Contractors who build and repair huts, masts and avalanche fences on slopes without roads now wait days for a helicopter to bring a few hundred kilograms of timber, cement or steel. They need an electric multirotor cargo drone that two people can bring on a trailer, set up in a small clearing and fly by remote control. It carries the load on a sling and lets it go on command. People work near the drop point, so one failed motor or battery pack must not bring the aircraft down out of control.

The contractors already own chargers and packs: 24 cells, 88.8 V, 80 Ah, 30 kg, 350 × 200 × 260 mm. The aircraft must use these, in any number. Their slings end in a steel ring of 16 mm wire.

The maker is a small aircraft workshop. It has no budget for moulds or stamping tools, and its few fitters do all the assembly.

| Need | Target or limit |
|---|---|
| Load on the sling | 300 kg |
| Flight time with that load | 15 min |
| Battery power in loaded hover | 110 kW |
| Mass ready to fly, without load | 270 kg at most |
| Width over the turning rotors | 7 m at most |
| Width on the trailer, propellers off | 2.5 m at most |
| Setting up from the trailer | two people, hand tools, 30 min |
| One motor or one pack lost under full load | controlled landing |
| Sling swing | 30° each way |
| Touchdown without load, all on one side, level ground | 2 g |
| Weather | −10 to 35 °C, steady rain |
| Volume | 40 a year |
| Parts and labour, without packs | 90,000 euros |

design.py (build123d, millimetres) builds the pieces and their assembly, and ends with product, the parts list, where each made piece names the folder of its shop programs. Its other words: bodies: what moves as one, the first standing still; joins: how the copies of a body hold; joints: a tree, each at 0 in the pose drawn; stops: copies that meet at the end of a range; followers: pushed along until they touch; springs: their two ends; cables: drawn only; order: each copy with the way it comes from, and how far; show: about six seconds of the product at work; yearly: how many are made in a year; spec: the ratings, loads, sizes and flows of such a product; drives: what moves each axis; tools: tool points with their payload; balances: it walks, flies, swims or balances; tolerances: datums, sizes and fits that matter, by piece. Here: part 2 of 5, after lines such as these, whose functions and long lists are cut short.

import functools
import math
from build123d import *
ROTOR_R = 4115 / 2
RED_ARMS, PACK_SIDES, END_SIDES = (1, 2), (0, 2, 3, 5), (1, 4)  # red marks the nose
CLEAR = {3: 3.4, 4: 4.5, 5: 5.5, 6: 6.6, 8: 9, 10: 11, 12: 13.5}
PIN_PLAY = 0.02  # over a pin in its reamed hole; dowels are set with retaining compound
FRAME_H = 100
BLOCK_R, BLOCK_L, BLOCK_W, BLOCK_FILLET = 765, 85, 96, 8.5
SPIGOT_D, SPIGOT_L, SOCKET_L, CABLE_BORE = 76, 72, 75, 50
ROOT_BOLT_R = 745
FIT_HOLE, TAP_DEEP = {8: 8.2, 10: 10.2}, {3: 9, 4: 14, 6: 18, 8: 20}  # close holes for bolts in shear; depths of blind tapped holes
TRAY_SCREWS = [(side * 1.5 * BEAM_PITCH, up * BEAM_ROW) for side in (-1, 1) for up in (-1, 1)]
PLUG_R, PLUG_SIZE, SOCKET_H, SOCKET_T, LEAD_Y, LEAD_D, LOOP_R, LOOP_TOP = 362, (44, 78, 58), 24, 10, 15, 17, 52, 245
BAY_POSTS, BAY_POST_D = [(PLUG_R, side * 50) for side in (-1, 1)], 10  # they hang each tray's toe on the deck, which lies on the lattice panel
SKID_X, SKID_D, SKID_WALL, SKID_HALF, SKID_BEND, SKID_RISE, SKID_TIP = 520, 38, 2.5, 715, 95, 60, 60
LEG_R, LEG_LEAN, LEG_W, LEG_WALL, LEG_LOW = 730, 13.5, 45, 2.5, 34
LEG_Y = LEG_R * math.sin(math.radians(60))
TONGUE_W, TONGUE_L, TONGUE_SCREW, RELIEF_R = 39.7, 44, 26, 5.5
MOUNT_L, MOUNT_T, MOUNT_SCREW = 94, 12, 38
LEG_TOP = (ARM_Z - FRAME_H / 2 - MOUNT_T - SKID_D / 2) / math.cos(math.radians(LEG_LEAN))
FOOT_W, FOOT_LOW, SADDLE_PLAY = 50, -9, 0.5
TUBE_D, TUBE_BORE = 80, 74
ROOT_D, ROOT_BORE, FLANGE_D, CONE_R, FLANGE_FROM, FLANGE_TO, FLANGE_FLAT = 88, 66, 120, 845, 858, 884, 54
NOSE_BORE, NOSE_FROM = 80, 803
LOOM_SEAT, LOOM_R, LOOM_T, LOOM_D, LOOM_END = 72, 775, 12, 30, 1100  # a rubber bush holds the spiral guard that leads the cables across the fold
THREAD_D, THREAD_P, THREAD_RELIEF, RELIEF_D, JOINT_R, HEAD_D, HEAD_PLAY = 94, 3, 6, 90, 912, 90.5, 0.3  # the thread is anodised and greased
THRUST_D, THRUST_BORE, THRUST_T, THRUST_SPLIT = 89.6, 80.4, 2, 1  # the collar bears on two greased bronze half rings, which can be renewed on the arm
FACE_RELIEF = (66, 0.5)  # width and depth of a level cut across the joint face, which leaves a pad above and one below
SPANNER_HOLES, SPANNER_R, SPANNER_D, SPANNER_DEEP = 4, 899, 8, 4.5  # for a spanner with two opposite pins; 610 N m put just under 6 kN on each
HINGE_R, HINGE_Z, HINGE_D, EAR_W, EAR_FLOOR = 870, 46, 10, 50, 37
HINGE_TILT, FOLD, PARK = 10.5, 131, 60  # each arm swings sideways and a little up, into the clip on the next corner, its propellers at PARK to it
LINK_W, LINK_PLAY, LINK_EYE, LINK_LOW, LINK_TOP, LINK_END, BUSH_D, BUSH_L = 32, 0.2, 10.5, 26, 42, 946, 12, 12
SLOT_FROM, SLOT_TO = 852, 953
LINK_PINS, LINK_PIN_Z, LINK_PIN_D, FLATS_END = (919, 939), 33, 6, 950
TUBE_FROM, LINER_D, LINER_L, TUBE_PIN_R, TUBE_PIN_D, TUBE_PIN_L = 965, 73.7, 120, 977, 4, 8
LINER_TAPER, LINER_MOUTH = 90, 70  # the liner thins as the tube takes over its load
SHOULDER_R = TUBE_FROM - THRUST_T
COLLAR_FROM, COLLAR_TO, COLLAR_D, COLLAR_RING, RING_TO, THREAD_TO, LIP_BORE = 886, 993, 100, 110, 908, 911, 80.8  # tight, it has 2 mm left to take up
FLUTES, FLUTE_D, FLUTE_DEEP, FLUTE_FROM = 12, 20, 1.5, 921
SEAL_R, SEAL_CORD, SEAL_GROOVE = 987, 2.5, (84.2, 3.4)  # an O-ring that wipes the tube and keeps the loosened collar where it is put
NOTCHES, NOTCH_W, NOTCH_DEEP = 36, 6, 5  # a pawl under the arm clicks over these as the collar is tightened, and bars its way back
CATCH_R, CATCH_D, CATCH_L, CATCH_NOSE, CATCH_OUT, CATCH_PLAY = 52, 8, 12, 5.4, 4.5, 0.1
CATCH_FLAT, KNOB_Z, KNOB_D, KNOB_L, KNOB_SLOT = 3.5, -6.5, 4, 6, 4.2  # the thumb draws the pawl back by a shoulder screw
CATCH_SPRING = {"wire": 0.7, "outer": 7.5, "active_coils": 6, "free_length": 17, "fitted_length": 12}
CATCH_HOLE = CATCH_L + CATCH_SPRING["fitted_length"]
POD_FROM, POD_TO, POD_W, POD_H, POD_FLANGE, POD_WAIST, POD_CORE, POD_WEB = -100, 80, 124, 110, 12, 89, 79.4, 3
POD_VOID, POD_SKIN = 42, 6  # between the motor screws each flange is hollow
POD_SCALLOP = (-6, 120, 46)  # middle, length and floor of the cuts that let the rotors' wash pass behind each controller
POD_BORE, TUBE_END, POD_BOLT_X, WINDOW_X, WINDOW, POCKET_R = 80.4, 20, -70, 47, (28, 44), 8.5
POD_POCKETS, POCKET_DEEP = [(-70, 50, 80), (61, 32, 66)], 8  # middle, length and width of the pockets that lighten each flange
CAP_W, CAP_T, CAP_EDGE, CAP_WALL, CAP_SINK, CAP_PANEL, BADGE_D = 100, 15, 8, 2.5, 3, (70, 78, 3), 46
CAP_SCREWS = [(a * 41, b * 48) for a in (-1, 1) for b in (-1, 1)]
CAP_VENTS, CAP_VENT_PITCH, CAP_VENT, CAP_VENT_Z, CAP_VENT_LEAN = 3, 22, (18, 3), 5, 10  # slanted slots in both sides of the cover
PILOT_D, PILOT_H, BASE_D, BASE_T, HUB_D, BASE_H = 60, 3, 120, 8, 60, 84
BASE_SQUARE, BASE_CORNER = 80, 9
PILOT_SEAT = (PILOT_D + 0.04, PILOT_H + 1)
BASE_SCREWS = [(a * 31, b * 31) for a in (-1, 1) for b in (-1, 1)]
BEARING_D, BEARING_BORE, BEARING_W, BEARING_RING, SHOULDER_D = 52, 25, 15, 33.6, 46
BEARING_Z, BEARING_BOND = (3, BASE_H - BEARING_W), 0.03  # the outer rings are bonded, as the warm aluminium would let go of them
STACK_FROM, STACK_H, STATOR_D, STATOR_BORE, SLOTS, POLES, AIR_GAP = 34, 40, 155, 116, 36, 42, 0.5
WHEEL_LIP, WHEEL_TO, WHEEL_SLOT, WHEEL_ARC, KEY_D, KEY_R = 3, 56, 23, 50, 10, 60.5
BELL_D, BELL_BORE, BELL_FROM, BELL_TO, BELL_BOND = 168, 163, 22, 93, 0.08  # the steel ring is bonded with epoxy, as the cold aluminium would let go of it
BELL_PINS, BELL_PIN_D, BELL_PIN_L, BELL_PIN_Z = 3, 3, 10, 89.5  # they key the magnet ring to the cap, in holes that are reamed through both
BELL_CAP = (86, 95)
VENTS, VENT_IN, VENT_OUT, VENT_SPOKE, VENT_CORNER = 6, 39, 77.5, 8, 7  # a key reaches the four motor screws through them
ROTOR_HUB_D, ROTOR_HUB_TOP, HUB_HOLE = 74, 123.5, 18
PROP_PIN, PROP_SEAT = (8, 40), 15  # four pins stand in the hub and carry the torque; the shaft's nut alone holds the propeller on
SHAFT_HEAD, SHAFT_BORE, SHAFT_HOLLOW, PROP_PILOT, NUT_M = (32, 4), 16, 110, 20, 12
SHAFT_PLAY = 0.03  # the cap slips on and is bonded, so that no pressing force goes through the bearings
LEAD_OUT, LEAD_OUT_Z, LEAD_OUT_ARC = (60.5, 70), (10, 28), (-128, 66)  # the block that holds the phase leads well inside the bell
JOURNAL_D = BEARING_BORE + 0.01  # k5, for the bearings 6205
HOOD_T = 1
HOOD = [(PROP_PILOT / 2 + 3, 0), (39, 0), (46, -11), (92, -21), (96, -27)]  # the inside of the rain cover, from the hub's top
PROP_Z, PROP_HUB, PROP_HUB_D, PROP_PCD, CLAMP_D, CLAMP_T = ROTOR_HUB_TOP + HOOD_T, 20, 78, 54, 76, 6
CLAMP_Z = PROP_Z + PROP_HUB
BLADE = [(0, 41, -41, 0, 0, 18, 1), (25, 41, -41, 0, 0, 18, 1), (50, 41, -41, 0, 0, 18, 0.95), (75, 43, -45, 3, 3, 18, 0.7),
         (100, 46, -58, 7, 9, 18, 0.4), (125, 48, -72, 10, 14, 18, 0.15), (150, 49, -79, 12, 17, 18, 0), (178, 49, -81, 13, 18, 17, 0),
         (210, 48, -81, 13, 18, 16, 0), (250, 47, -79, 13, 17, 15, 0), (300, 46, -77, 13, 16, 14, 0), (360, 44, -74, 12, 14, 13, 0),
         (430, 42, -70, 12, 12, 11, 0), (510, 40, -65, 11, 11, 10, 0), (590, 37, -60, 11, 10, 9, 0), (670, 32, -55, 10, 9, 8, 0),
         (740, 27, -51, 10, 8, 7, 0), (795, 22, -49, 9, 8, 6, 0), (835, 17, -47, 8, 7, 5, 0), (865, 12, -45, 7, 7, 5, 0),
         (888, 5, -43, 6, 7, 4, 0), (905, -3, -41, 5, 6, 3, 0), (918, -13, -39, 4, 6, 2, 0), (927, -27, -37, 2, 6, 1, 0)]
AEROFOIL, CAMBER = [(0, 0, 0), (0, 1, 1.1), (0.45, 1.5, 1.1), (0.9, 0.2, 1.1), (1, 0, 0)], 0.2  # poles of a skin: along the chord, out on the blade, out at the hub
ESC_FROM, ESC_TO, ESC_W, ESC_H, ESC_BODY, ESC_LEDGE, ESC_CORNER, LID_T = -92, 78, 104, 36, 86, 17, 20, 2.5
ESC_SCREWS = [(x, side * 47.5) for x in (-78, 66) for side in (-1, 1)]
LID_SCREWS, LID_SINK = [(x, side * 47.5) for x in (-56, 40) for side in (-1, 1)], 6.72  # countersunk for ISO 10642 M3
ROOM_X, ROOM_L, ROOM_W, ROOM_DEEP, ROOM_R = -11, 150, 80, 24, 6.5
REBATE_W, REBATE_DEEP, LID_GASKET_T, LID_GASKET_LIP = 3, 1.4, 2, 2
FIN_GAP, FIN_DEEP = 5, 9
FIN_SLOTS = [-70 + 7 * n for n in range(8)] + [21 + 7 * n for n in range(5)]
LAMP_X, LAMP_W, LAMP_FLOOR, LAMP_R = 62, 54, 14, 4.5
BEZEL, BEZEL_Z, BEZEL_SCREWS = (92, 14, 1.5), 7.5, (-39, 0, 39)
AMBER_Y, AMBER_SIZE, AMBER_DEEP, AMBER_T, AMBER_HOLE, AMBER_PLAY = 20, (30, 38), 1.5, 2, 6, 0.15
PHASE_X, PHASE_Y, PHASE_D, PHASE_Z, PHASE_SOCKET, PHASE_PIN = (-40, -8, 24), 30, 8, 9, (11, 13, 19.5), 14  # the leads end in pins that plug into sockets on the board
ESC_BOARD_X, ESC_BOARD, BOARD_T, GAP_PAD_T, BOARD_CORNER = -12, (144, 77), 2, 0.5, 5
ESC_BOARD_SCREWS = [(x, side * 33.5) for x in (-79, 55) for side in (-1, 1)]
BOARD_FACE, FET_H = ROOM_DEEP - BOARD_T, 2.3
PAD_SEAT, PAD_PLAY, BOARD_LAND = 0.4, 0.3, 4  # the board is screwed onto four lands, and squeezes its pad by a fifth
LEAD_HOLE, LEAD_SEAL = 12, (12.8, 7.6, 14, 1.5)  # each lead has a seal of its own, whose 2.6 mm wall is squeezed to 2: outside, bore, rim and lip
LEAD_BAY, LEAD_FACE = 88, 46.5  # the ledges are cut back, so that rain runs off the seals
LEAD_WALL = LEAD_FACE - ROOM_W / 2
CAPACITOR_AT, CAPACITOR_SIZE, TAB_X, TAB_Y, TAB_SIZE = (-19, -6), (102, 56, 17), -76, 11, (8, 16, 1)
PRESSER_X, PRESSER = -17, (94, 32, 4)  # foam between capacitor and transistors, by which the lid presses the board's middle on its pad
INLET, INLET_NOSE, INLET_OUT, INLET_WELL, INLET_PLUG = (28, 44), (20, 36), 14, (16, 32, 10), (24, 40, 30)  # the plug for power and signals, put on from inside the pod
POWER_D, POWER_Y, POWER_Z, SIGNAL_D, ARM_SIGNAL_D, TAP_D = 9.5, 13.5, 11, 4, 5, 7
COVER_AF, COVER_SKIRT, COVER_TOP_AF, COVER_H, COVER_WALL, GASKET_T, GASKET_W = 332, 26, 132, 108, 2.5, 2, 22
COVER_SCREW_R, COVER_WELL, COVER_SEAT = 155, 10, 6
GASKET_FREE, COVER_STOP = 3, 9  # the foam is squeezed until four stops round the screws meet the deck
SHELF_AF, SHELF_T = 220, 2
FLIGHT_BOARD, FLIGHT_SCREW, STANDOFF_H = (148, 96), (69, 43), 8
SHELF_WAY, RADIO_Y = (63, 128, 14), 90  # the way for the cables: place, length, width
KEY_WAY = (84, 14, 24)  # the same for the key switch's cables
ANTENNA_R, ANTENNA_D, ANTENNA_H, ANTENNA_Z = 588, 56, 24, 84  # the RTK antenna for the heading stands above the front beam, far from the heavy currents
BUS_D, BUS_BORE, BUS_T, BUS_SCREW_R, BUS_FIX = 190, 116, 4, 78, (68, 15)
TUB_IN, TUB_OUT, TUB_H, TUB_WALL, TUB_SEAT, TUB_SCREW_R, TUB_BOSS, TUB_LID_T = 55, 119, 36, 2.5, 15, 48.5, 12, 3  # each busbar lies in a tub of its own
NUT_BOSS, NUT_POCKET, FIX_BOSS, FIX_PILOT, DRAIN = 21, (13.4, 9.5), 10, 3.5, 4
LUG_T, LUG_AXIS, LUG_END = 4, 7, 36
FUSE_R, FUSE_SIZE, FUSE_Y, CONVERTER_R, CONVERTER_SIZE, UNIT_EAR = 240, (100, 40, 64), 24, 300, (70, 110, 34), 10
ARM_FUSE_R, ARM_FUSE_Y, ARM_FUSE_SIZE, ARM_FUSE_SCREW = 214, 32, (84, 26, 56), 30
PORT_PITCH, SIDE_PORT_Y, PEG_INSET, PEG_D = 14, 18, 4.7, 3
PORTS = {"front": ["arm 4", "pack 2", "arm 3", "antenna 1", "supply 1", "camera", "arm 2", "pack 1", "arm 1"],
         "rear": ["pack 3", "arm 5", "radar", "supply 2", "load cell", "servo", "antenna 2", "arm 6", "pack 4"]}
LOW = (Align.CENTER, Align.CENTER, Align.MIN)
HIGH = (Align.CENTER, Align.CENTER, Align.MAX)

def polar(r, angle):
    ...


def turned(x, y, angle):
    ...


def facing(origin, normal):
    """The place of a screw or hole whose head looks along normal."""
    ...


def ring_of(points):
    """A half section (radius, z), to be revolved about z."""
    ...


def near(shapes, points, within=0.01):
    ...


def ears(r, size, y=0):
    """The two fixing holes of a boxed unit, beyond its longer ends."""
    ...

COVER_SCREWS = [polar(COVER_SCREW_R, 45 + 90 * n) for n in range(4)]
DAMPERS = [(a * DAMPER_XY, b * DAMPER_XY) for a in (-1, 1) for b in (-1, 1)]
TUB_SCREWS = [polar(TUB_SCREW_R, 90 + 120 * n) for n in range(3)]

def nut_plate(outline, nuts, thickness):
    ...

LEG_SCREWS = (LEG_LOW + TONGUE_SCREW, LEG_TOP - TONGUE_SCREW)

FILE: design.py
def tongue(root, way, slope=0):
    """The tenon that goes into a leg, along y from root, with a relief for the cutter at each side."""
    with BuildSketch() as tenon:
        with Locations((0, root + way * (TONGUE_L / 2 - 4))):
            RectangleRounded(TONGUE_W, TONGUE_L + 8, 2)
        with Locations(*[(side * TONGUE_W / 2, root + way * RELIEF_R * math.hypot(1, slope) - side * slope * TONGUE_W / 2) for side in (-1, 1)]):
            Circle(RELIEF_R, mode=Mode.SUBTRACT)
    return tenon.sketch


MOUNT_X = SKID_X - LEG_TOP * math.sin(math.radians(LEG_LEAN)) - LEG_R / 2  # the leg's top, from the middle of the mount


def leg_mount_outline():
    with BuildSketch() as outline:
        with Locations((0, -MOUNT_T / 2)):
            RectangleRounded(MOUNT_L, MOUNT_T, 1)
        with Locations(Pos(MOUNT_X, -MOUNT_T) * Rot(0, 0, LEG_LEAN)):
            add(tongue(0, -1, math.tan(math.radians(LEG_LEAN))))
        with Locations((0, 10)):
            Rectangle(MOUNT_L, 20, mode=Mode.SUBTRACT)
    return outline.sketch


MOUNT_HOLE = (MOUNT_X + turned(0, -TONGUE_SCREW, LEG_LEAN)[0], -MOUNT_T + turned(0, -TONGUE_SCREW, LEG_LEAN)[1])


def make_leg_mount():
    with BuildPart() as mount:
        extrude(leg_mount_outline(), TONGUE_W / 2, both=True)
        with Locations(MOUNT_HOLE):
            Hole(8 / 2)
        with Locations(*[facing((side * MOUNT_SCREW, 0, 0), (0, 1, 0)) for side in (-1, 1)]):
            Hole(CLEAR[8] / 2, MOUNT_T + 1)
    return mount.part


def foot_outline():
    with BuildSketch() as outline:
        with Locations((0, (LEG_LOW + FOOT_LOW) / 2)):
            RectangleRounded(FOOT_W, LEG_LOW - FOOT_LOW, 2)
        add(tongue(LEG_LOW, 1))
        with Locations((0, -(SKID_D + SADDLE_PLAY) / 2)):
            SlotCenterToCenter(SKID_D, SKID_D + SADDLE_PLAY, rotation=90, mode=Mode.SUBTRACT)
    return outline.sketch


def make_foot():
    with BuildPart() as foot:
        extrude(foot_outline(), TONGUE_W / 2, both=True)
        with Locations((0, LEG_SCREWS[0])):
            Hole(8 / 2)
        with Locations(Plane.YZ):
            Hole(CLEAR[6] / 2)
    return foot.part


def skid_end(side):
    """The middle of a skid's end and the way it points."""
    c, s = polar(1, SKID_RISE)
    return (0, side * (SKID_HALF + SKID_BEND * s + SKID_TIP * c), SKID_BEND * (1 - c) + SKID_TIP * s), (0, side * c, s)


def make_skid():
    c, s = polar(1, SKID_RISE)
    with BuildPart() as skid:
        with BuildLine() as path:
            Line((0, -SKID_HALF, 0), (0, SKID_HALF, 0))
            for side in (-1, 1):
                knee = (0, side * (SKID_HALF + SKID_BEND * s), SKID_BEND * (1 - c))
                TangentArc((0, side * SKID_HALF, 0), knee, tangent=(0, side, 0))
                Line(knee, skid_end(side)[0])
        with BuildSketch(Plane(skid_end(-1)[0], z_dir=skid_end(-1)[1])):
            Circle(SKID_D / 2)
            Circle(SKID_D / 2 - SKID_WALL, mode=Mode.SUBTRACT)
        sweep(path=path.wire())
        with Locations(*[facing((0, side * LEG_Y, 0), (polar(1, LEG_LEAN)[0], 0, polar(1, LEG_LEAN)[1])) for side in (-1, 1)]):
            Hole(CLEAR[6] / 2, SKID_D)
    return skid.part


def make_skid_plug():
    with BuildPart() as plug:
        Cylinder(SKID_D / 2, 14, align=LOW)
        fillet(plug.edges().sort_by(Axis.Z)[-1], 12)
        Cylinder(SKID_D / 2 - SKID_WALL - 0.2, 16, align=HIGH)
        Cylinder(SKID_D / 2 - SKID_WALL - 3, 16, align=HIGH, mode=Mode.SUBTRACT)
    return plug.part


# ======== Arm coupling. These pieces lie along z, which points out along the arm; their y points to the hinge and their x down.
ROOT_BOLT_WAY = (*polar(1, 90 - HINGE_TILT), 0)


def root_section():
    """From the corner block's face, z = 0, to the joint face; its nose is threaded for the lock collar."""
    z, spigot, bore, wide, crest, relief = lambda r: r - BLOCK_R, SPIGOT_D / 2 - 0.05, ROOT_BORE / 2, NOSE_BORE / 2, THREAD_D / 2, RELIEF_D / 2
    return [(bore, 1 - SPIGOT_L), (bore + 1, -SPIGOT_L), (spigot - 1, -SPIGOT_L), (spigot, 1 - SPIGOT_L), (spigot, 0), (ROOT_D / 2, 0), (ROOT_D / 2, z(CONE_R)), (FLANGE_D / 2, z(FLANGE_FROM)),
            (FLANGE_D / 2, z(FLANGE_TO) - 0.5), (FLANGE_D / 2 - 0.5, z(FLANGE_TO)), (relief, z(FLANGE_TO)), (relief, z(FLANGE_TO + THREAD_RELIEF)), (crest, z(FLANGE_TO + THREAD_RELIEF)),
            (crest, z(JOINT_R - 2)), (relief, z(JOINT_R)), (wide + 0.5, z(JOINT_R)), (wide, z(JOINT_R - 0.5)), (wide, z(NOSE_FROM)),
            (LOOM_SEAT / 2, z(LOOM_R + LOOM_T)), (LOOM_SEAT / 2, z(LOOM_R)), (bore, z(LOOM_R))]


def knob_slot():
    """Across the arm and along it; its ends stop the pawl."""
    with BuildSketch() as slot:
        with Locations((0, FLANGE_TO - BLOCK_R + KNOB_Z - CATCH_OUT / 2)):
            SlotOverall(KNOB_D + CATCH_OUT, KNOB_SLOT, rotation=90)
    return slot.sketch


def face_relief():
    with BuildSketch() as band:
        Rectangle(FACE_RELIEF[0], FLANGE_D, rotation=-HINGE_TILT)
    return band.sketch


def make_root_sleeve():
    z = lambda r: r - BLOCK_R
    with BuildPart() as root:
        revolve(ring_of(root_section()), Axis.Z)
        with Locations((0, -FLANGE_FLAT - 10, z(HINGE_R))):
            Box(FLANGE_D, 20, 80, mode=Mode.SUBTRACT)
        extrude(Pos(0, 0, z(JOINT_R)) * face_relief(), FACE_RELIEF[1], dir=(0, 0, -1), mode=Mode.SUBTRACT)
        for floor, shape in root_pockets():
            extrude(Plane.XZ.offset(-floor) * shape, 60, dir=(0, 1, 0), mode=Mode.SUBTRACT)
        with Locations(facing((0, HINGE_Z, z(HINGE_R)), (1, 0, 0))):
            Hole((HINGE_D + PIN_PLAY) / 2)
        with Locations(facing((0, 0, z(ROOT_BOLT_R)), ROOT_BOLT_WAY)):
            Hole(FIT_HOLE[8] / 2)
        with Locations((CATCH_R, 0, z(FLANGE_TO))):
            Cylinder((CATCH_D + CATCH_PLAY) / 2, CATCH_HOLE, align=HIGH, mode=Mode.SUBTRACT)
        extrude(Plane.YZ.offset(CATCH_R) * knob_slot(), FLANGE_D / 2, dir=(1, 0, 0), mode=Mode.SUBTRACT)
    return root.part


def root_pockets():
    """Floor and plan of the cuts from the hinge's side: the two sides of the fork, and the link's slot."""
    z = lambda r: r - BLOCK_R
    with BuildSketch() as sides:
        with Locations(*[(side * (EAR_W / 2 + 30), z(FLANGE_TO + THREAD_RELIEF) - 25) for side in (-1, 1)]):
            RectangleRounded(60, 50, 6.5)
    with BuildSketch() as slot:
        with Locations((0, z(SLOT_FROM) + 50)):
            RectangleRounded(LINK_W + LINK_PLAY, 100, 6.5)
    return [(EAR_FLOOR, sides.sketch), (LINK_LOW - 2, slot.sketch)]


def fitting_pockets():
    """Floor and plan of the link's slot and of the flats for its pins."""
    with BuildSketch() as slot:
        with Locations((0, SLOT_TO - JOINT_R - 40)):
            RectangleRounded(LINK_W + LINK_PLAY / 2, 80, 6.5)
    with BuildSketch() as flats:
        with Locations(*[(side * (EAR_W / 2 + 20), FLATS_END - JOINT_R - 40) for side in (-1, 1)]):
            RectangleRounded(40, 80, 6.5)
    return [(LINK_LOW - 2, slot.sketch), (LINK_PIN_Z - 5, flats.sketch)]


def fitting_section():
    """From the joint face, z = 0; the collar bears on the shoulder behind its head, and its liner is bonded into the tube."""
    shoulder, head, bore, r = SHOULDER_R - JOINT_R, TUBE_FROM - JOINT_R, ROOT_BORE / 2, HEAD_D / 2
    end = head + LINER_L
    return [(bore, 4), (bore + 4, 0), (r - 0.5, 0), (r, 0.5), (r, shoulder - 0.5), (r - 0.5, shoulder), (TUBE_D / 2, shoulder), (TUBE_D / 2, head), (LINER_D / 2, head),
            (LINER_D / 2, end - 1), (LINER_D / 2 - 1, end), (LINER_MOUTH / 2, end), (bore, end - LINER_TAPER)]


def make_thrust_ring():
    """One half."""
    with BuildPart() as half:
        with BuildSketch():
            Circle(THRUST_D / 2)
            Circle(THRUST_BORE / 2, mode=Mode.SUBTRACT)
            split(bisect_by=Plane.YZ.offset(THRUST_SPLIT / 2))
        extrude(amount=THRUST_T)
    return half.part


def make_arm_fitting():
    with BuildPart() as fitting:
        revolve(ring_of(fitting_section()), Axis.Z)
        for floor, shape in fitting_pockets():
            extrude(Plane.XZ.offset(-floor) * shape, 60, dir=(0, 1, 0), mode=Mode.SUBTRACT)
        with Locations(*[facing((0, LINK_PIN_Z, r - JOINT_R), (1, 0, 0)) for r in LINK_PINS]):
            Hole((LINK_PIN_D + PIN_PLAY) / 2)
        with Locations(facing((0, 0, TUBE_PIN_R - JOINT_R), (1, 0, 0))):
            Hole((TUBE_PIN_D + PIN_PLAY) / 2)
    return fitting.part


def link_outline():
    """About the hinge pin, x outward."""
    end, top, low = LINK_END - HINGE_R, LINK_TOP - HINGE_Z, LINK_LOW - HINGE_Z
    back = polar(LINK_EYE, 225)
    knee, throat = (back[0] + back[1] - low, low), (math.sqrt(LINK_EYE ** 2 - top ** 2), top)
    with BuildSketch() as outline:
        Polygon(back, knee, (end, low), (end, top), (0, top), align=None)
        Circle(LINK_EYE)
        fillet(near(outline.vertices(), [throat, knee]), 4.2)
        fillet(near(outline.vertices(), [(end, low), (end, top)]), 1.5)
    return outline.sketch


def make_hinge_link():
    with BuildPart() as link:
        extrude(link_outline(), LINK_W / 2, both=True)
        Hole(BUSH_D / 2)
        with Locations(*[(r - HINGE_R, LINK_PIN_Z - HINGE_Z) for r in LINK_PINS]):
            Hole((LINK_PIN_D + PIN_PLAY) / 2)
    return link.part


FLUTE_R = COLLAR_D / 2 - FLUTE_DEEP + FLUTE_D / 2
SPANNER_MOUTHS = [((*polar(COLLAR_RING / 2, a), SPANNER_R - COLLAR_FROM), (*polar(1, a), 0)) for a in range(45, 360, 360 // SPANNER_HOLES)]


def collar_section(core=THREAD_D / 2):
    """A union nut from z = 0: it screws onto the root sleeve, and its lip draws the arm fitting against the joint face."""
    z, lip, bore, relief = lambda r: r - COLLAR_FROM, LIP_BORE / 2, (HEAD_D + HEAD_PLAY) / 2, THREAD_TO + THREAD_RELIEF
    return [(core, THREAD_D / 2 + 0.5 - core), (THREAD_D / 2 + 0.5, 0), (COLLAR_RING / 2 - 0.3, 0), (COLLAR_RING / 2, 0.3), (COLLAR_RING / 2, z(RING_TO)), (COLLAR_D / 2, z(FLUTE_FROM) - 2),
            (COLLAR_D / 2, z(COLLAR_TO) - 3), (COLLAR_D / 2 - 3, z(COLLAR_TO)), (lip + 0.5, z(COLLAR_TO)), (lip, z(COLLAR_TO) - 0.5), (lip, z(TUBE_FROM) + 0.3), (lip + 0.3, z(TUBE_FROM)),
            (bore, z(TUBE_FROM)), (bore, z(relief)), (core, z(relief))]


def make_lock_collar():
    z = lambda r: r - COLLAR_FROM
    with BuildPart() as collar:
        revolve(ring_of(collar_section()), Axis.Z)
        with Locations((0, 0, z(SEAL_R))):
            Cylinder(SEAL_GROOVE[0] / 2, SEAL_GROOVE[1], mode=Mode.SUBTRACT)
        with BuildSketch(Plane.XY.offset(z(FLUTE_FROM))):
            with PolarLocations(FLUTE_R, FLUTES):
                Circle(FLUTE_D / 2)
        extrude(amount=z(COLLAR_TO), mode=Mode.SUBTRACT)
        with PolarLocations(CATCH_R, NOTCHES):
            Box(2 * CATCH_D, NOTCH_W, NOTCH_DEEP, align=LOW, mode=Mode.SUBTRACT)
        with Locations(*[facing(*hole) for hole in SPANNER_MOUTHS]):
            Hole(SPANNER_D / 2, SPANNER_DEEP)
    return collar.part


def catch_section():
    r = CATCH_D / 2
    return [(0, -CATCH_L), (r - 0.3, -CATCH_L), (r, 0.3 - CATCH_L), (r, CATCH_OUT), (0, CATCH_OUT)]


def make_collar_catch():
    """The pawl; its nose stands on z = 0, bevelled to its foot on the side that the tightening collar comes from."""
    half = CATCH_NOSE / 2
    with BuildPart() as catch:
        revolve(ring_of(catch_section()), Axis.Z)
        with BuildSketch(Plane.YZ):
            Rectangle(2 * CATCH_D, CATCH_L, align=(Align.CENTER, Align.MAX))
            Polygon((-half, 0), (half, 0), (half - CATCH_OUT, CATCH_OUT), (-half, CATCH_OUT), align=None)
        extrude(amount=CATCH_D, both=True, mode=Mode.INTERSECT)
        split(bisect_by=Plane.YZ.offset(CATCH_FLAT), keep=Keep.BOTTOM)
        with Locations(facing((0, 0, KNOB_Z), (1, 0, 0))):
            Hole(3 / 2)
    return catch.part


def make_spring(sizes):
    return tube_piece(sizes["outer"], sizes["outer"] - 2 * sizes["wire"], sizes["fitted_length"])


def make_catch_spring():
    return make_spring(CATCH_SPRING)


def make_loom_bush():
    return tube_piece(LOOM_SEAT, LOOM_D, LOOM_T)


def make_arm_tube(roll):
    """Roll-wrapped carbon tube, cut and drilled to order; the pod's bolt stands at its roll to the level."""
    length = ROTOR_R + TUBE_END - TUBE_FROM
    with BuildPart() as tube:
        with BuildSketch():
            Circle(TUBE_D / 2)
            Circle(TUBE_BORE / 2, mode=Mode.SUBTRACT)
        extrude(amount=length)
        with Locations(facing((0, 0, TUBE_PIN_R - TUBE_FROM), (1, 0, 0))):
            Hole(TUBE_PIN_D / 2 + 0.05)
        with Locations(facing((0, 0, length - TUBE_END + POD_BOLT_X), (*polar(1, roll + 90 - HINGE_TILT), 0))):
            Hole(FIT_HOLE[8] / 2)
    return tube.part


# ======== Pod
def pod_section():
    inner = POD_H / 2 - POD_FLANGE
    with BuildSketch() as voids:
        Rectangle(POD_WAIST - 2 * POD_WEB, 2 * inner)
        Rectangle(POD_VOID, POD_H - 2 * POD_SKIN)
        Circle(POD_CORE / 2 + POD_WEB, mode=Mode.SUBTRACT)
        with GridLocations(POD_VOID + POD_WEB, 0, 2, 1):
            Rectangle(POD_WEB, POD_H, mode=Mode.SUBTRACT)
        fillet(voids.vertices(), 1.5)
    with BuildSketch() as section:
        RectangleRounded(POD_W, POD_H, 2)
        with GridLocations(POD_W, 0, 2, 1):
            RectangleRounded(POD_W - POD_WAIST, 2 * inner, 4, mode=Mode.SUBTRACT)
        Circle(POD_CORE / 2, mode=Mode.SUBTRACT)
        add(voids.sketch, mode=Mode.SUBTRACT)
    return section.sketch


def pod_pockets():
    with BuildSketch() as pockets:
        for x, length, width in POD_POCKETS:
            with Locations((x, 0)):
                RectangleRounded(length, width, POCKET_R)
    return pockets.sketch


def pod_scallops():
    middle, length, floor = POD_SCALLOP
    with BuildSketch() as scallops:
        with Locations(*[(middle, side * (floor + POD_W / 4)) for side in (-1, 1)]):
            RectangleRounded(length, POD_W / 2, POCKET_R)
    return scallops.sketch


def pod_window():
    with BuildSketch() as window:
        with Locations((WINDOW_X, 0)):
            RectangleRounded(*WINDOW, POCKET_R)
    return window.sketch


def make_pod_bracket():
    with BuildPart() as pod:
        extrude(Plane.YZ.offset(POD_FROM) * pod_section(), POD_TO - POD_FROM, dir=(1, 0, 0))
        for up in (-1, 1):
            with Locations(facing((0, 0, up * POD_H / 2), (0, 0, up))):
                Hole(PILOT_SEAT[0] / 2, PILOT_SEAT[1])
                with Locations(*BASE_SCREWS):
                    Hole(8 / 2, POD_FLANGE + 1)
            extrude(Pos(0, 0, up * POD_H / 2) * pod_pockets(), POCKET_DEEP, dir=(0, 0, -up), mode=Mode.SUBTRACT)
        with Locations(facing((POD_FROM, 0, 0), (-1, 0, 0))):
            Hole(POD_BORE / 2, TUBE_END - POD_FROM)
            Cone(POD_BORE / 2, POD_BORE / 2 + 1, 1, align=HIGH, mode=Mode.SUBTRACT)
        extrude(pod_scallops(), POD_H, both=True, mode=Mode.SUBTRACT)
        extrude(Plane.XZ * pod_window(), POD_W, both=True, mode=Mode.SUBTRACT)
        with Locations(facing((POD_BOLT_X, 0, 0), (0, 1, 0))):
            Hole(FIT_HOLE[8] / 2)
        with Locations(*[facing((x, side * POD_W / 2, z), (0, side, 0)) for x, z in ESC_SCREWS for side in (-1, 1)]):
            Hole(4 / 2, TAP_DEEP[4])
        with Locations(*[facing((POD_TO, y, z), (1, 0, 0)) for y, z in CAP_SCREWS]):
            Hole(4 / 2, TAP_DEEP[4])
    return pod.part


def make_pod_cover():
    """Its rim on z = 0; y is along the rotor axis."""
    with BuildPart() as cover:
        with BuildSketch():
            RectangleRounded(CAP_W, POD_H, CAP_EDGE + 2)
        extrude(amount=CAP_T)
        chamfer(cover.edges().group_by(Axis.Z)[-1], CAP_EDGE - 2)
        with BuildSketch() as room:
            Rectangle(CAP_W - 2 * CAP_WALL - 6, POD_H - 2 * CAP_WALL - 6)
            chamfer(room.vertices(), 16)
        extrude(amount=CAP_T - CAP_WALL, mode=Mode.SUBTRACT)
        with BuildSketch(Plane.XY.offset(CAP_T)):
            RectangleRounded(*CAP_PANEL[:2], CAP_EDGE + 2)
        extrude(amount=CAP_PANEL[2], taper=45)
        with BuildSketch(Plane.XY.offset(CAP_T + CAP_PANEL[2])):
            Circle(BADGE_D / 2)
            Circle(BADGE_D / 2 - 3, mode=Mode.SUBTRACT)
        extrude(amount=1)
        with BuildSketch(Plane.YZ):
            with Locations((0, CAP_VENT_Z)), GridLocations(CAP_VENT_PITCH, 0, CAP_VENTS, 1):
                SlotOverall(*CAP_VENT, rotation=CAP_VENT_LEAN)
        extrude(amount=CAP_W, both=True, mode=Mode.SUBTRACT)
        with Locations(*[(y, z, CAP_T) for y, z in CAP_SCREWS]):
            CounterBoreHole(CLEAR[4] / 2, 4, CAP_SINK)
    return cover.part


# ======== Motor
SCREW_R = math.hypot(*BASE_SCREWS[0])


def base_windows():
    with BuildSketch() as windows:
        for n in range(4):
            SlotArc(CenterArc((0, 0), SCREW_R, 45 + 90 * n - WHEEL_ARC / 2, WHEEL_ARC, mode=Mode.PRIVATE), WHEEL_SLOT)
    return windows.sketch


def base_section():
    seat, bore, lip, wheel = (BEARING_D + BEARING_BOND) / 2, SHOULDER_D / 2, STACK_FROM - WHEEL_LIP, STATOR_BORE / 2 - 0.03
    return [(seat + 0.5, -PILOT_H), (PILOT_D / 2 - 0.5, -PILOT_H), (PILOT_D / 2, 0.5 - PILOT_H), (PILOT_D / 2, 0), (BASE_D / 2, 0), (BASE_D / 2, BASE_T), (HUB_D / 2, BASE_T), (HUB_D / 2, lip),
            (BASE_D / 2, lip), (BASE_D / 2, STACK_FROM), (wheel, STACK_FROM), (wheel, WHEEL_TO - 1), (wheel - 1, WHEEL_TO), (HUB_D / 2, WHEEL_TO), (HUB_D / 2, BASE_H - 0.5), (HUB_D / 2 - 0.5, BASE_H),
            (seat + 0.5, BASE_H), (seat, BASE_H - 0.5), (seat, BEARING_Z[1]), (bore, BEARING_Z[1]), (bore, BEARING_Z[0] + BEARING_W), (seat, BEARING_Z[0] + BEARING_W), (seat, 0.5 - PILOT_H)]


def base_flange():
    with BuildSketch() as square:
        RectangleRounded(BASE_SQUARE, BASE_SQUARE, BASE_CORNER)
    return square.sketch


def make_motor_base():
    lip = STACK_FROM - WHEEL_LIP
    with BuildPart() as base:
        revolve(ring_of(base_section()), Axis.Z)
        with BuildSketch():
            Circle(BASE_D)
            add(base_flange(), mode=Mode.SUBTRACT)
        extrude(amount=BASE_T, mode=Mode.SUBTRACT)
        extrude(Pos(0, 0, lip) * base_windows(), WHEEL_TO - lip, dir=(0, 0, 1), mode=Mode.SUBTRACT)
        with Locations((KEY_R, 0, lip)):
            Cylinder(KEY_D / 2, WHEEL_TO - lip, align=LOW, mode=Mode.SUBTRACT)
        with Locations(*BASE_SCREWS):
            Hole(CLEAR[8] / 2, BASE_T)
    return base.part


def make_stator():
    """Thirty-six wound teeth on a laminated ring, with a nib that keys it and a block that its three leads leave by."""
    yoke, tip = STATOR_BORE / 2 + 5, STATOR_D / 2
    with BuildPart() as stator:
        with BuildSketch(Plane.XY.offset(STACK_FROM)):
            Circle(tip)
            with PolarLocations(tip, SLOTS, 180 / SLOTS):
                Rectangle(2 * (tip - yoke), 2.5, mode=Mode.SUBTRACT)
            Circle(STATOR_BORE / 2, mode=Mode.SUBTRACT)
            with Locations((KEY_R, 0)):
                Circle(KEY_D / 2 - 0.1)
        extrude(amount=STACK_H)
        with BuildSketch(Plane.YZ.offset(yoke)):
            with Locations((0, STACK_FROM + STACK_H / 2)):
                SlotOverall(STACK_H + 13, 10, rotation=90)
        coil = extrude(amount=tip - yoke - 2.5, mode=Mode.PRIVATE)
        with PolarLocations(0, SLOTS):
            add(coil)
        (inside, outside), (low, top), (start, arc) = LEAD_OUT, LEAD_OUT_Z, LEAD_OUT_ARC
        revolve(ring_of([(inside, low), (outside, low), (outside, top), (inside, top)]).rotate(Axis.Z, start), Axis.Z, arc)
    return stator.part


BELL_PIN_HOLES = [((*polar(BELL_D / 2, a), BELL_PIN_Z), (*polar(1, a), 0)) for a in range(0, 360, 360 // BELL_PINS)]


def make_magnet_ring():
    inner = STATOR_D / 2 + AIR_GAP
    with BuildPart() as ring:
        with BuildSketch(Plane.XY.offset(BELL_FROM)):
            Circle(BELL_D / 2)
            Circle(BELL_BORE / 2, mode=Mode.SUBTRACT)
        extrude(amount=BELL_TO - BELL_FROM)
        with BuildSketch(Plane.XY.offset(STACK_FROM)):
            with PolarLocations(inner + 2, POLES):
                Rectangle(4, 10)
        extrude(amount=STACK_H)
        with Locations(*[facing(*hole) for hole in BELL_PIN_HOLES]):
            Hole((BELL_PIN_D + PIN_PLAY) / 2, BELL_PIN_L)
    return ring.part

def bell_vents():
    with BuildSketch() as vents:
        Circle(VENT_OUT)
        Circle(VENT_IN, mode=Mode.SUBTRACT)
        with PolarLocations(VENT_OUT, VENTS):
            Rectangle(VENT_OUT + VENT_IN, VENT_SPOKE, mode=Mode.SUBTRACT)
        fillet(vents.vertices(), VENT_CORNER)
    return vents.sketch


PROP_PINS = [polar(PROP_PCD / 2, 45 + 90 * n) for n in range(4)]
HUB_HOLES = [polar(PROP_PCD / 2 - 2, 90 * n) for n in range(4)]


def bell_section():
    low, top = BELL_CAP
    spigot, bore = (BELL_BORE - BELL_BOND) / 2, (JOURNAL_D + SHAFT_PLAY) / 2
    return [(bore + 0.5, BASE_H), (BEARING_RING / 2 - 1, BASE_H), (BEARING_RING / 2 - 1, low), (spigot - 0.5, low), (spigot, low + 0.5), (spigot, BELL_TO), (BELL_D / 2, BELL_TO), (BELL_D / 2, top - 1),
            (BELL_D / 2 - 1, top), (ROTOR_HUB_D / 2, top), (ROTOR_HUB_D / 2, ROTOR_HUB_TOP - 0.5), (ROTOR_HUB_D / 2 - 0.5, ROTOR_HUB_TOP), (bore, ROTOR_HUB_TOP), (bore, BASE_H + 0.5)]


def make_bell_cap():
    low, top = BELL_CAP
    with BuildPart() as cap:
        revolve(ring_of(bell_section()), Axis.Z)
        extrude(Pos(0, 0, low) * bell_vents(), top - low, dir=(0, 0, 1), mode=Mode.SUBTRACT)
        with Locations(*[(x, y, ROTOR_HUB_TOP) for x, y in PROP_PINS]):
            Hole((PROP_PIN[0] + PIN_PLAY) / 2, PROP_SEAT)
        with Locations(*HUB_HOLES):
            Hole(HUB_HOLE / 2)
        with Locations(*[facing(*hole) for hole in BELL_PIN_HOLES]):
            Hole((BELL_PIN_D + PIN_PLAY) / 2, BELL_PIN_L + 3)
    return cap.part


SHAFT_STEPS = (BEARING_Z[0] - SHAFT_HEAD[1], BEARING_Z[0], ROTOR_HUB_TOP - 1, CLAMP_Z + 1.5, CLAMP_Z + CLAMP_T + 12)


def shaft_section(journal=JOURNAL_D / 2):
    foot, seat, step, neck, tip = SHAFT_STEPS
    head, pilot = SHAFT_HEAD[0] / 2, PROP_PILOT / 2 - 0.05
    return [(0, foot), (head - 0.5, foot), (head, foot + 0.5), (head, seat), (journal, seat), (journal, step - 1), (journal - 1, step), (pilot, step), (pilot, neck - 1), (pilot - 1, neck),
            (NUT_M / 2, neck), (NUT_M / 2, tip - 1), (NUT_M / 2 - 1, tip), (0, tip)]


def make_motor_shaft():
    with BuildPart() as shaft:
        revolve(ring_of(shaft_section()), Axis.Z)
        with Locations((0, 0, SHAFT_STEPS[0])):
            Hole(SHAFT_BORE / 2, SHAFT_HOLLOW)
    return shaft.part


def tube_piece(outside, bore, length):
    with BuildPart() as piece:
        with BuildSketch():
            Circle(outside / 2)
            Circle(bore / 2, mode=Mode.SUBTRACT)
        extrude(amount=length)
    return piece.part


SPACER = (31, BEARING_BORE + 0.2, BEARING_Z[1] - BEARING_Z[0] - BEARING_W)


def spacer_section():
    outside, bore, length = SPACER
    return [(bore / 2 + 0.3, 0), (outside / 2, 0), (outside / 2, length), (bore / 2 + 0.3, length), (bore / 2, length - 0.3), (bore / 2, 0.3)]


def make_bearing_spacer():
    with BuildPart() as spacer:
        revolve(ring_of(spacer_section()), Axis.Z)
    return spacer.part


def make_bearing_inner():
    return tube_piece(BEARING_RING, BEARING_BORE, BEARING_W)


def make_bearing_outer():
    with BuildPart() as ring:
        add(tube_piece(BEARING_D, BEARING_RING + 0.2, BEARING_W))
        with Locations((0, 0, 0), (0, 0, BEARING_W)):
            Cylinder(SHOULDER_D / 2 - 1, 0.6, mode=Mode.SUBTRACT)  # the seals lie below the faces
    return ring.part


def hood_line():
    with BuildLine() as line:
        FilletPolyline(*HOOD, radius=4)
    return line.wire()


def make_rain_cover():
    with BuildPart() as hood:
        with BuildSketch(Plane.XZ):
            with BuildLine():
                offset(hood_line(), HOOD_T, side=Side.LEFT, kind=Kind.INTERSECTION)
            make_face()
        revolve(axis=Axis.Z)
        with Locations(*PROP_PINS):
            Hole(CLEAR[8] / 2)
    return hood.part


def blade_section(row, way):
    """The aerofoil at one radius, on the blade that points along way x."""
    r, lead, trail, rise, angle, thick, square = row
    chord, skins = (lead - trail) / math.cos(math.radians(angle)), []
    for up in (1, -1):
        points = []
        for s, foil, box in AEROFOIL:
            y, z = turned(-s * chord, up * thick / 2 * (foil * (1 - square) + box * square) + CAMBER * chord * s * (1 - s) * (1 - square), angle)
            points.append((way * r, way * (lead + y), rise + z))
        skins.append(Edge.make_bezier(*points[::way]))
    return Wire(skins)


@functools.cache
def make_propeller_ccw():
    """One-piece carbon propeller 73 x 24; the middle of its hub is the origin."""
    with BuildPart() as prop:
        add(Solid.make_loft([blade_section(row, -1) for row in BLADE[:0:-1]] + [blade_section(row, 1) for row in BLADE]))
        Cylinder(PROP_HUB_D / 2 - 3, PROP_HUB)
        Hole(PROP_PILOT / 2, PROP_HUB)
        with Locations(*PROP_PINS):
            Hole(FIT_HOLE[8] / 2, PROP_HUB)
    return prop.part


def make_propeller_cw():
    with BuildPart() as prop:
        add(mirror(make_propeller_ccw(), Plane.XZ, mode=Mode.PRIVATE))
    return prop.part


def clamp_section():
    """The recess clears the end of the shaft's pilot."""
    recess = (PROP_PILOT / 2 + 0.25, 2.5)
    return [(recess[0], 0), (CLAMP_D / 2, 0), (CLAMP_D / 2, CLAMP_T - 2), (CLAMP_D / 2 - 2, CLAMP_T), (CLEAR[12] / 2, CLAMP_T), (CLEAR[12] / 2, recess[1]), recess]


def make_propeller_clamp():
    with BuildPart() as clamp:
        revolve(ring_of(clamp_section()), Axis.Z)
        with Locations(*PROP_PINS):
            Hole(FIT_HOLE[8] / 2)
    return clamp.part


# ======== Speed controller
def esc_room(grow=0):
    with BuildSketch() as room:
        with Locations((ROOM_X, 0)):
            RectangleRounded(ROOM_L + 2 * grow, ROOM_W + 2 * grow, ROOM_R + grow)
    return room.sketch


def lamp_notch(play=0):
    with BuildSketch() as notch:
        with Locations((LAMP_X + 20, 0)):
            RectangleRounded(40 - 2 * play, LAMP_W - 2 * play, LAMP_R)
    return notch.sketch


def esc_plan():
    with BuildSketch() as plan:
        with Locations(((ESC_FROM + ESC_TO) / 2, 0)):
            RectangleRounded(ESC_TO - ESC_FROM, ESC_W, 4)
    return plan.sketch


def amber_plan(play=0):
    with BuildSketch() as plan:
        with Locations((0, AMBER_Y)):
            RectangleRounded(AMBER_SIZE[0] + 2 * play, AMBER_SIZE[1] + 2 * play, 4.5 + play)
    return plan.sketch


def lead_bays():
    with BuildSketch() as bays:
        with Locations(*[(PHASE_X[1], side * (LEAD_FACE + 10)) for side in (-1, 1)]):
            RectangleRounded(LEAD_BAY, 20, 4.2)
    return bays.sketch


def pad_plan(play=0):
    """The back of the board, less the lands in its corners."""
    land = 2 * (BOARD_CORNER + BOARD_LAND - play)
    with BuildSketch() as plan:
        Rectangle(ESC_BOARD[0] + 2 * play, ESC_BOARD[1] + 2 * play)
        with GridLocations(*ESC_BOARD, 2, 2):
            RectangleRounded(land, land, BOARD_LAND - play, mode=Mode.SUBTRACT)
        fillet([v for v in plan.vertices() if abs(v.X) > ESC_BOARD[0] / 2 - 0.01 or abs(v.Y) > ESC_BOARD[1] / 2 - 0.01], 4 + play)
    return plan.sketch


def make_controller_housing():
    with BuildPart() as case:
        extrude(esc_plan(), ESC_H)
        with Locations(*[(0, side * (ESC_BODY / 2 + 10), ESC_LEDGE) for side in (-1, 1)]):
            Box(300, 20, ESC_H, align=LOW, mode=Mode.SUBTRACT)
        with BuildSketch(Plane.XZ):
            Polygon((ESC_TO - ESC_CORNER, ESC_H), (ESC_TO, ESC_H - ESC_CORNER), (ESC_TO, ESC_H), align=None)
        extrude(amount=ESC_W, both=True, mode=Mode.SUBTRACT)
        extrude(esc_room(), ROOM_DEEP, mode=Mode.SUBTRACT)
        extrude(esc_room(REBATE_W), REBATE_DEEP, mode=Mode.SUBTRACT)
        with Locations(*[(x, 0, ESC_H) for x in FIN_SLOTS]):
            Box(FIN_GAP, ESC_W, FIN_DEEP, align=HIGH, mode=Mode.SUBTRACT)
        extrude(Pos(0, 0, LAMP_FLOOR) * lamp_notch(), ESC_H, mode=Mode.SUBTRACT)
        extrude(Pos(0, 0, ESC_H - AMBER_DEEP) * amber_plan(AMBER_PLAY), AMBER_DEEP, mode=Mode.SUBTRACT)
        extrude(Pos(ESC_BOARD_X, 0, ROOM_DEEP) * pad_plan(PAD_PLAY), PAD_SEAT, dir=(0, 0, 1), mode=Mode.SUBTRACT)
        extrude(lead_bays(), ESC_LEDGE, dir=(0, 0, 1), mode=Mode.SUBTRACT)
        with Locations(*[across(x, LEAD_FACE, PHASE_Z) for x in PHASE_X]):
            Cylinder(LEAD_HOLE / 2, LEAD_WALL, align=HIGH, mode=Mode.SUBTRACT)
        with Locations((0, AMBER_Y)):
            Hole(AMBER_HOLE / 2)
        with Locations(*ESC_SCREWS):
            Hole(CLEAR[4] / 2)
        with Locations(*[(x, y, ROOM_DEEP) for x, y in ESC_BOARD_SCREWS], *LID_SCREWS):
            Cylinder(3 / 2, TAP_DEEP[3], align=LOW, mode=Mode.SUBTRACT)
        with Locations(*[facing((ESC_TO, y, BEZEL_Z), (1, 0, 0)) for y in BEZEL_SCREWS]):
            Hole(3 / 2, TAP_DEEP[3])
    return case.part


def inlet_plan(size, grow=0):
    with BuildSketch() as plan:
        with Locations((WINDOW_X, 0)):
            RectangleRounded(size[0] + 2 * grow, size[1] + 2 * grow, POCKET_R - (WINDOW[0] - size[0]) / 2 + grow)
    return plan.sketch


def lid_outline():
    with BuildSketch() as lid:
        add(esc_plan())
        add(inlet_plan(INLET_NOSE, PAD_PLAY), mode=Mode.SUBTRACT)
        with Locations(*ESC_SCREWS):
            Circle(CLEAR[4] / 2, mode=Mode.SUBTRACT)
    return lid.sketch


def make_controller_lid():
    with BuildPart() as lid:
        extrude(lid_outline(), LID_T)
        with Locations(*[facing((x, y, 0), (0, 0, -1)) for x, y in LID_SCREWS]):
            CounterSinkHole(CLEAR[3] / 2, LID_SINK / 2, counter_sink_angle=90)
    return lid.part


def make_lid_gasket():
    """A frame in the housing's rebate, with a field that seals round the socket's nose."""
    with BuildSketch() as window:
        add(esc_room(-LID_GASKET_LIP))
        split(bisect_by=Plane.YZ.offset(WINDOW_X - INLET[0] / 2), keep=Keep.BOTTOM)
    with BuildPart() as gasket:
        with BuildSketch():
            add(esc_room(REBATE_W - PAD_PLAY))
            add(window.sketch, mode=Mode.SUBTRACT)
            add(inlet_plan(INLET_NOSE), mode=Mode.SUBTRACT)
        extrude(amount=LID_GASKET_T)
    return gasket.part


def make_lamp_bezel():
    with BuildPart() as bezel:
        with BuildSketch():
            RectangleRounded(*BEZEL[:2], 3)
            with Locations(*[(y, 0) for y in BEZEL_SCREWS]):
                Circle(CLEAR[3] / 2, mode=Mode.SUBTRACT)
        extrude(amount=BEZEL[2])
    return bezel.part


def make_lamp_lens():
    proud = ESC_CORNER - 1.5
    with BuildPart() as lens:
        extrude(lamp_notch(0.2), ESC_H - LAMP_FLOOR)
        with BuildSketch(Plane.XZ):
            Polygon((LAMP_X, 0), (ESC_TO, 0), (ESC_TO, ESC_H - LAMP_FLOOR - proud), (LAMP_X, ESC_H - LAMP_FLOOR - proud + ESC_TO - LAMP_X), align=None)
        extrude(amount=LAMP_W, both=True, mode=Mode.INTERSECT)
    return lens.part


def make_amber_lens():
    with BuildPart() as lens:
        extrude(amber_plan(), AMBER_T)
    return lens.part


def flat_board(size, screws, d, thickness, more=()):
    with BuildPart() as board:
        with BuildSketch():
            RectangleRounded(*size, BOARD_CORNER)
            with Locations(*screws):
                Circle(d / 2, mode=Mode.SUBTRACT)
            for place, wide in more:
                with Locations(place):
                    Circle(wide / 2, mode=Mode.SUBTRACT)
        extrude(amount=thickness)
    return board.part


def on_board(x, y):
    """A place in the housing as the controller board, which lies face down, has it."""
    return x - ESC_BOARD_X, -y


def make_controller_board():
    return flat_board(ESC_BOARD, [on_board(*p) for p in ESC_BOARD_SCREWS], 3.2, BOARD_T)


def make_thermal_pad():
    with BuildPart() as pad:
        extrude(pad_plan(), GAP_PAD_T, dir=(0, 0, 1))
        with Locations((-ESC_BOARD_X, AMBER_Y)):
            Hole(AMBER_HOLE / 2)
    return pad.part


def make_pressure_pad():
    with BuildPart() as pad:
        with BuildSketch():
            RectangleRounded(*PRESSER[:2], 3)
        extrude(amount=PRESSER[2])
    return pad.part


def make_capacitor_pack():
    """A potted film capacitor that lies on the lid, z = 0; two broad tabs rise to the board."""
    (length, width, high), (foot, wide, thick) = CAPACITOR_SIZE, TAB_SIZE
    end, toe = CAPACITOR_AT[0] - length / 2, TAB_X + foot / 2
    with BuildPart() as block:
        with BuildSketch():
            with Locations(CAPACITOR_AT):
                RectangleRounded(length, width, 2)
        extrude(amount=high)
        for side in (-1, 1):
            with BuildSketch(Plane.XZ.offset(side * TAB_Y)):
                Polygon((end, high - 2), (toe, high - 2), (toe, BOARD_FACE), (toe - foot, BOARD_FACE), (toe - foot, BOARD_FACE - thick), (toe - thick, BOARD_FACE - thick),
                        (toe - thick, high - 2 - thick), (end, high - 2 - thick), align=None)
            extrude(amount=wide / 2, both=True)
    return block.part


def make_controller_socket():
    """It stands on the board, squeezes the gasket, and its nose looks through the lid into the pod."""
    with BuildPart() as socket:
        extrude(Pos(0, 0, REBATE_DEEP) * inlet_plan(INLET), BOARD_FACE - REBATE_DEEP)
        extrude(Pos(0, 0, -INLET_OUT) * inlet_plan(INLET_NOSE), INLET_OUT + REBATE_DEEP)
        extrude(Pos(0, 0, -INLET_OUT) * inlet_plan(INLET_WELL), INLET_WELL[2], mode=Mode.SUBTRACT)
    return socket.part


def make_controller_plug():
    with BuildPart() as plug:
        extrude(Pos(0, 0, -INLET_OUT) * inlet_plan(INLET_PLUG), -INLET_PLUG[2])
        extrude(Pos(0, 0, -INLET_OUT) * inlet_plan(INLET_WELL), INLET_WELL[2])
    return plug.part


def make_grommet(size, panel):
    """The panel reaches down from z = 0."""
    hole, bore, rim, lip = size
    with BuildPart() as grommet:
        with Locations((0, 0, lip / 2), (0, 0, -panel - lip / 2)):
            Cylinder(rim / 2, lip)
        fillet(grommet.edges().filter_by(GeomType.CIRCLE), 0.4 * lip)
        Cylinder(hole / 2, panel, align=HIGH)
        Hole(bore / 2)
        fillet(grommet.edges().filter_by(GeomType.CIRCLE).filter_by(lambda e: abs(e.radius - bore / 2) < 0.01), 0.2 * lip)
    return grommet.part


# ======== Cover, avionics and power
def octagon(flats, z=0):
    with BuildSketch(Plane.XY.offset(z)) as shape:
        RegularPolygon(flats / 2, 8, major_radius=False, rotation=22.5)
    return shape.sketch


def cover_body(wall):
    with BuildPart() as dome:
        loft([octagon(COVER_AF - 2 * wall), octagon(COVER_AF - 2 * wall, COVER_SKIRT - wall / 2), octagon(COVER_TOP_AF - wall, COVER_H - wall)], ruled=True)
    return dome.part


def make_centre_cover():
    with BuildPart() as cover:
        add(cover_body(0))
        add(cover_body(COVER_WALL), mode=Mode.SUBTRACT)
        with BuildSketch():
            add(octagon(COVER_AF))
            add(octagon(COVER_AF - 2 * GASKET_W), mode=Mode.SUBTRACT)
        extrude(amount=COVER_WALL)
        with Locations(*COVER_SCREWS):
            Cylinder(COVER_WELL / 2 + COVER_WALL + 2, COVER_H, align=LOW)
        add(cover_body(0), mode=Mode.INTERSECT)
        with Locations(*COVER_SCREWS):
            Cylinder(COVER_STOP / 2, GASKET_T, align=HIGH)
        with Locations(*[(x, y, COVER_H) for x, y in COVER_SCREWS]):
            CounterBoreHole(CLEAR[4] / 2, COVER_WELL / 2, COVER_H - COVER_SEAT)
    return cover.part


def make_cover_gasket():
    with BuildPart() as gasket:
        with BuildSketch():
            add(octagon(COVER_AF))
            add(octagon(COVER_AF - 2 * GASKET_W), mode=Mode.SUBTRACT)
            with Locations(*COVER_SCREWS):
                Circle(COVER_STOP / 2 + 0.25, mode=Mode.SUBTRACT)
        extrude(amount=GASKET_FREE)
    return gasket.part


FLIGHT_SCREWS = [(a * FLIGHT_SCREW[0], b * FLIGHT_SCREW[1]) for a in (-1, 1) for b in (-1, 1)]
ANTENNA_SCREWS = [(ANTENNA_R, side * (ANTENNA_D + UNIT_EAR) / 2) for side in (-1, 1)]
PERCH_BOLTS = [(y, z) for y, z in TRAY_SCREWS if z > 0]
RADIO_SIZE = (56, 30, 16)
RADIO_SCREWS = [p for side in (-1, 1) for p in ears(0, RADIO_SIZE, side * RADIO_Y)]
SHELF_NUTS = {3: FLIGHT_SCREWS, 4: RADIO_SCREWS}
MAST_NUTS = {4: [(y, 0) for _, y in ANTENNA_SCREWS]}


def shelf_outline():
    place, length, width = SHELF_WAY
    with BuildSketch() as shelf:
        add(octagon(SHELF_AF))
        fillet(shelf.vertices(), 10)
        with GridLocations(0, 2 * place, 1, 2):
            SlotOverall(length, width, mode=Mode.SUBTRACT)
        with Locations(*[(side * KEY_WAY[0], -side * SIDE_PORT_Y) for side in (-1, 1)]):
            SlotOverall(KEY_WAY[2], KEY_WAY[1], rotation=90, mode=Mode.SUBTRACT)
        with Locations(*DAMPERS):
            Circle(CLEAR[4] / 2, mode=Mode.SUBTRACT)
    return shelf.sketch


def make_avionics_shelf():
    return nut_plate(shelf_outline(), SHELF_NUTS, SHELF_T)


def port(name):
    """Where that plug stands on the flight controller board, and the edge that it looks over."""
    edge, side = ("front", 1) if name in PORTS["front"] else ("rear", -1)
    return (PORTS[edge].index(name) - (len(PORTS[edge]) - 1) / 2) * PORT_PITCH, side


def make_flight_board():
    """The pegs are those of the Micro-Fit 3.0 power plugs."""
    pegs = [((x, side * (FLIGHT_BOARD[1] / 2 - PEG_INSET)), PEG_D) for x, side in map(port, ("supply 1", "supply 2", "servo"))]
    return flat_board(FLIGHT_BOARD, FLIGHT_SCREWS, 3.2, BOARD_T, pegs)


BUS_ANGLES = [60 * k for k in range(6)] + [60 * k + 30 for k in PACK_SIDES + END_SIDES]  # arms, packs, converters
BUS_FIXES = [polar(BUS_FIX[0], BUS_FIX[1] + turn) for turn in (0, 180)]


def busbar_outline():
    with BuildSketch() as ring:
        Circle(BUS_D / 2)
        Circle(BUS_BORE / 2, mode=Mode.SUBTRACT)
        with Locations(*BUS_FIXES):
            Circle(CLEAR[4] / 2, mode=Mode.SUBTRACT)
        with Locations(*[polar(BUS_SCREW_R, a) for a in BUS_ANGLES]):
            Circle(CLEAR[8] / 2, mode=Mode.SUBTRACT)
    return ring.sketch


def make_busbar():
    with BuildPart() as busbar:
        extrude(busbar_outline(), BUS_T)
    return busbar.part


def tub_plan():
    """The ring, with a boss inside it for each of the three screws."""
    with BuildSketch() as plan:
        Circle(TUB_OUT)
        Circle(TUB_IN, mode=Mode.SUBTRACT)
        with PolarLocations((TUB_SCREW_R + TUB_IN) / 2, len(TUB_SCREWS), 90):
            SlotCenterToCenter(TUB_IN - TUB_SCREW_R, TUB_BOSS)
        with Locations(*TUB_SCREWS):
            Circle(CLEAR[5] / 2, mode=Mode.SUBTRACT)
    return plan.sketch


def make_busbar_tub():
    """It shuts one pole away, holds the lugs' nuts captive, and its notches keep the lugs from turning."""
    ways = [(a, y, POWER_D) for a in BUS_ANGLES[:6] for y in (-POWER_Y, POWER_Y)] + [(a, 0, LEAD_D) for a in BUS_ANGLES[6:10]] + [(a, 0, TAP_D) for a in BUS_ANGLES[10:]]
    axis, lugs = TUB_SEAT + BUS_T + LUG_AXIS, [Rot(0, 0, a) * Pos(BUS_SCREW_R, 0, TUB_SEAT) for a in BUS_ANGLES]
    with BuildPart() as tub:
        extrude(tub_plan(), TUB_H)
        with BuildSketch(Plane.XY.offset(TUB_WALL)):
            Circle(TUB_OUT - TUB_WALL)
            Circle(TUB_IN + TUB_WALL, mode=Mode.SUBTRACT)
        extrude(amount=TUB_H, mode=Mode.SUBTRACT)
        with Locations(*lugs):
            Cylinder(NUT_BOSS / 2, TUB_SEAT - TUB_WALL, align=HIGH)
            Cylinder(CLEAR[8] / 2, TUB_SEAT - TUB_WALL, align=HIGH, mode=Mode.SUBTRACT)
        with BuildSketch(Plane.XY.offset(TUB_SEAT)):
            with PolarLocations(BUS_SCREW_R, len(lugs)):
                RegularPolygon(NUT_POCKET[0] / 2, 6, major_radius=False)
        extrude(amount=-NUT_POCKET[1], mode=Mode.SUBTRACT)
        with Locations(*[(x, y, TUB_SEAT) for x, y in BUS_FIXES]):
            Cylinder(FIX_BOSS / 2, TUB_SEAT - TUB_WALL, align=HIGH)
            Hole(FIX_PILOT / 2, TUB_SEAT - TUB_WALL)
        for angle, y, d in ways:
            with BuildSketch(Plane(Rot(0, 0, angle) * Plane.YZ.offset(BUS_D / 2).location)):
                with Locations((y, axis + TUB_H / 2)):
                    SlotCenterToCenter(TUB_H, d + 2, rotation=90)
            extrude(amount=TUB_OUT, mode=Mode.SUBTRACT)
        with Locations(*[facing((*polar(TUB_OUT, a), TUB_WALL + DRAIN / 2 + 0.5), (*polar(1, a), 0)) for a in range(15, 360, 90)]):
            Hole(DRAIN / 2, 2 * TUB_WALL)
    return tub.part


def make_busbar_lid():
    with BuildPart() as lid:
        extrude(tub_plan(), TUB_LID_T)
    return lid.part


def make_lug(barrels, d):
    """A crimped lug: its eye on z, its barrels along +x."""
    with BuildPart() as lug:
        with BuildSketch():
            Circle(10)
            Polygon((0, -10), (22, -max(barrels) - d / 2), (28, -max(barrels) - d / 2), (28, max(barrels) + d / 2), (22, max(barrels) + d / 2), (0, 10), align=None)
            Circle(8.4 / 2, mode=Mode.SUBTRACT)
        extrude(amount=LUG_T)
        with BuildSketch(Plane.YZ.offset(20)):
            with Locations(*[(y, LUG_AXIS) for y in barrels]):
                Circle(d / 2 + 0.7)
        extrude(amount=LUG_END - 20)
    return lug.part


def make_arm_fuse():
    """A covered fuse holder on z = 0, with two threaded inserts in its foot."""
    with BuildPart() as holder:
        with BuildSketch():
            RectangleRounded(*ARM_FUSE_SIZE[:2], 4)
        extrude(amount=ARM_FUSE_SIZE[2])
        chamfer(holder.edges().group_by(Axis.Z)[-1], 2)
        with GridLocations(2 * ARM_FUSE_SCREW, 0, 2, 1):
            Hole(4 / 2, 8)
    return holder.part


def make_pillar(d, height, thread, stud, deep, sides=0):
    """A post with a stud below and a tapped hole above: damper or standoff."""
    with BuildPart() as post:
        with BuildSketch():
            RegularPolygon(d / 2, sides, major_radius=False) if sides else Circle(d / 2)
        extrude(amount=height)
        Cylinder(thread / 2, stud, align=HIGH)
        with Locations((0, 0, height)):
            Hole(thread / 2, deep)
    return post.part


BAY_POST_H, BAY_POST_TAP = FRAME_H - SOCKET_T, 15


def make_bay_post():
    with BuildPart() as post:
        with BuildSketch():
            RegularPolygon(BAY_POST_D / 2, 6, major_radius=False)
        extrude(amount=BAY_POST_H)
        with Locations((0, 0, BAY_POST_H), facing((0, 0, 0), (0, 0, -1))):
            Hole(5 / 2, BAY_POST_TAP)
    return post.part


def make_unit(size, ribs=0, lens=0):
    """A boxed unit on z = 0 with a fixing ear at each of its longer ends."""
    long = size[0] > size[1]
    with BuildPart() as unit:
        with BuildSketch():
            RectangleRounded(size[0], size[1], 4)
        extrude(amount=size[2])
        chamfer(unit.edges().group_by(Axis.Z)[-1], 2)
        with BuildSketch():
            RectangleRounded(max(size[:2]) + 2 * UNIT_EAR, 16, 4, rotation=0 if long else 90)
            with Locations(*ears(0, size)):
                Circle(CLEAR[4] / 2, mode=Mode.SUBTRACT)
        extrude(amount=3)
        if ribs:
            with Locations((0, 0, size[2])):
                with GridLocations(size[0] / (ribs + 1), 0, ribs, 1):
                    Box(4, size[1], 8, align=HIGH, mode=Mode.SUBTRACT)
        if lens:
            with Locations((0, 0, size[2])):
                Cylinder(lens / 2, 8, align=LOW)
    return unit.part


def make_antenna():
    with BuildPart() as antenna:
        Cylinder(ANTENNA_D / 2, ANTENNA_H, align=LOW)
        fillet(antenna.edges().sort_by(Axis.Z)[-1], 8)
        with BuildSketch():
            RectangleRounded(16, ANTENNA_D + 2 * UNIT_EAR, 4)
            with Locations(*[(0, y) for _, y in ANTENNA_SCREWS]):
                Circle(CLEAR[4] / 2, mode=Mode.SUBTRACT)
        extrude(amount=3)
    return antenna.part
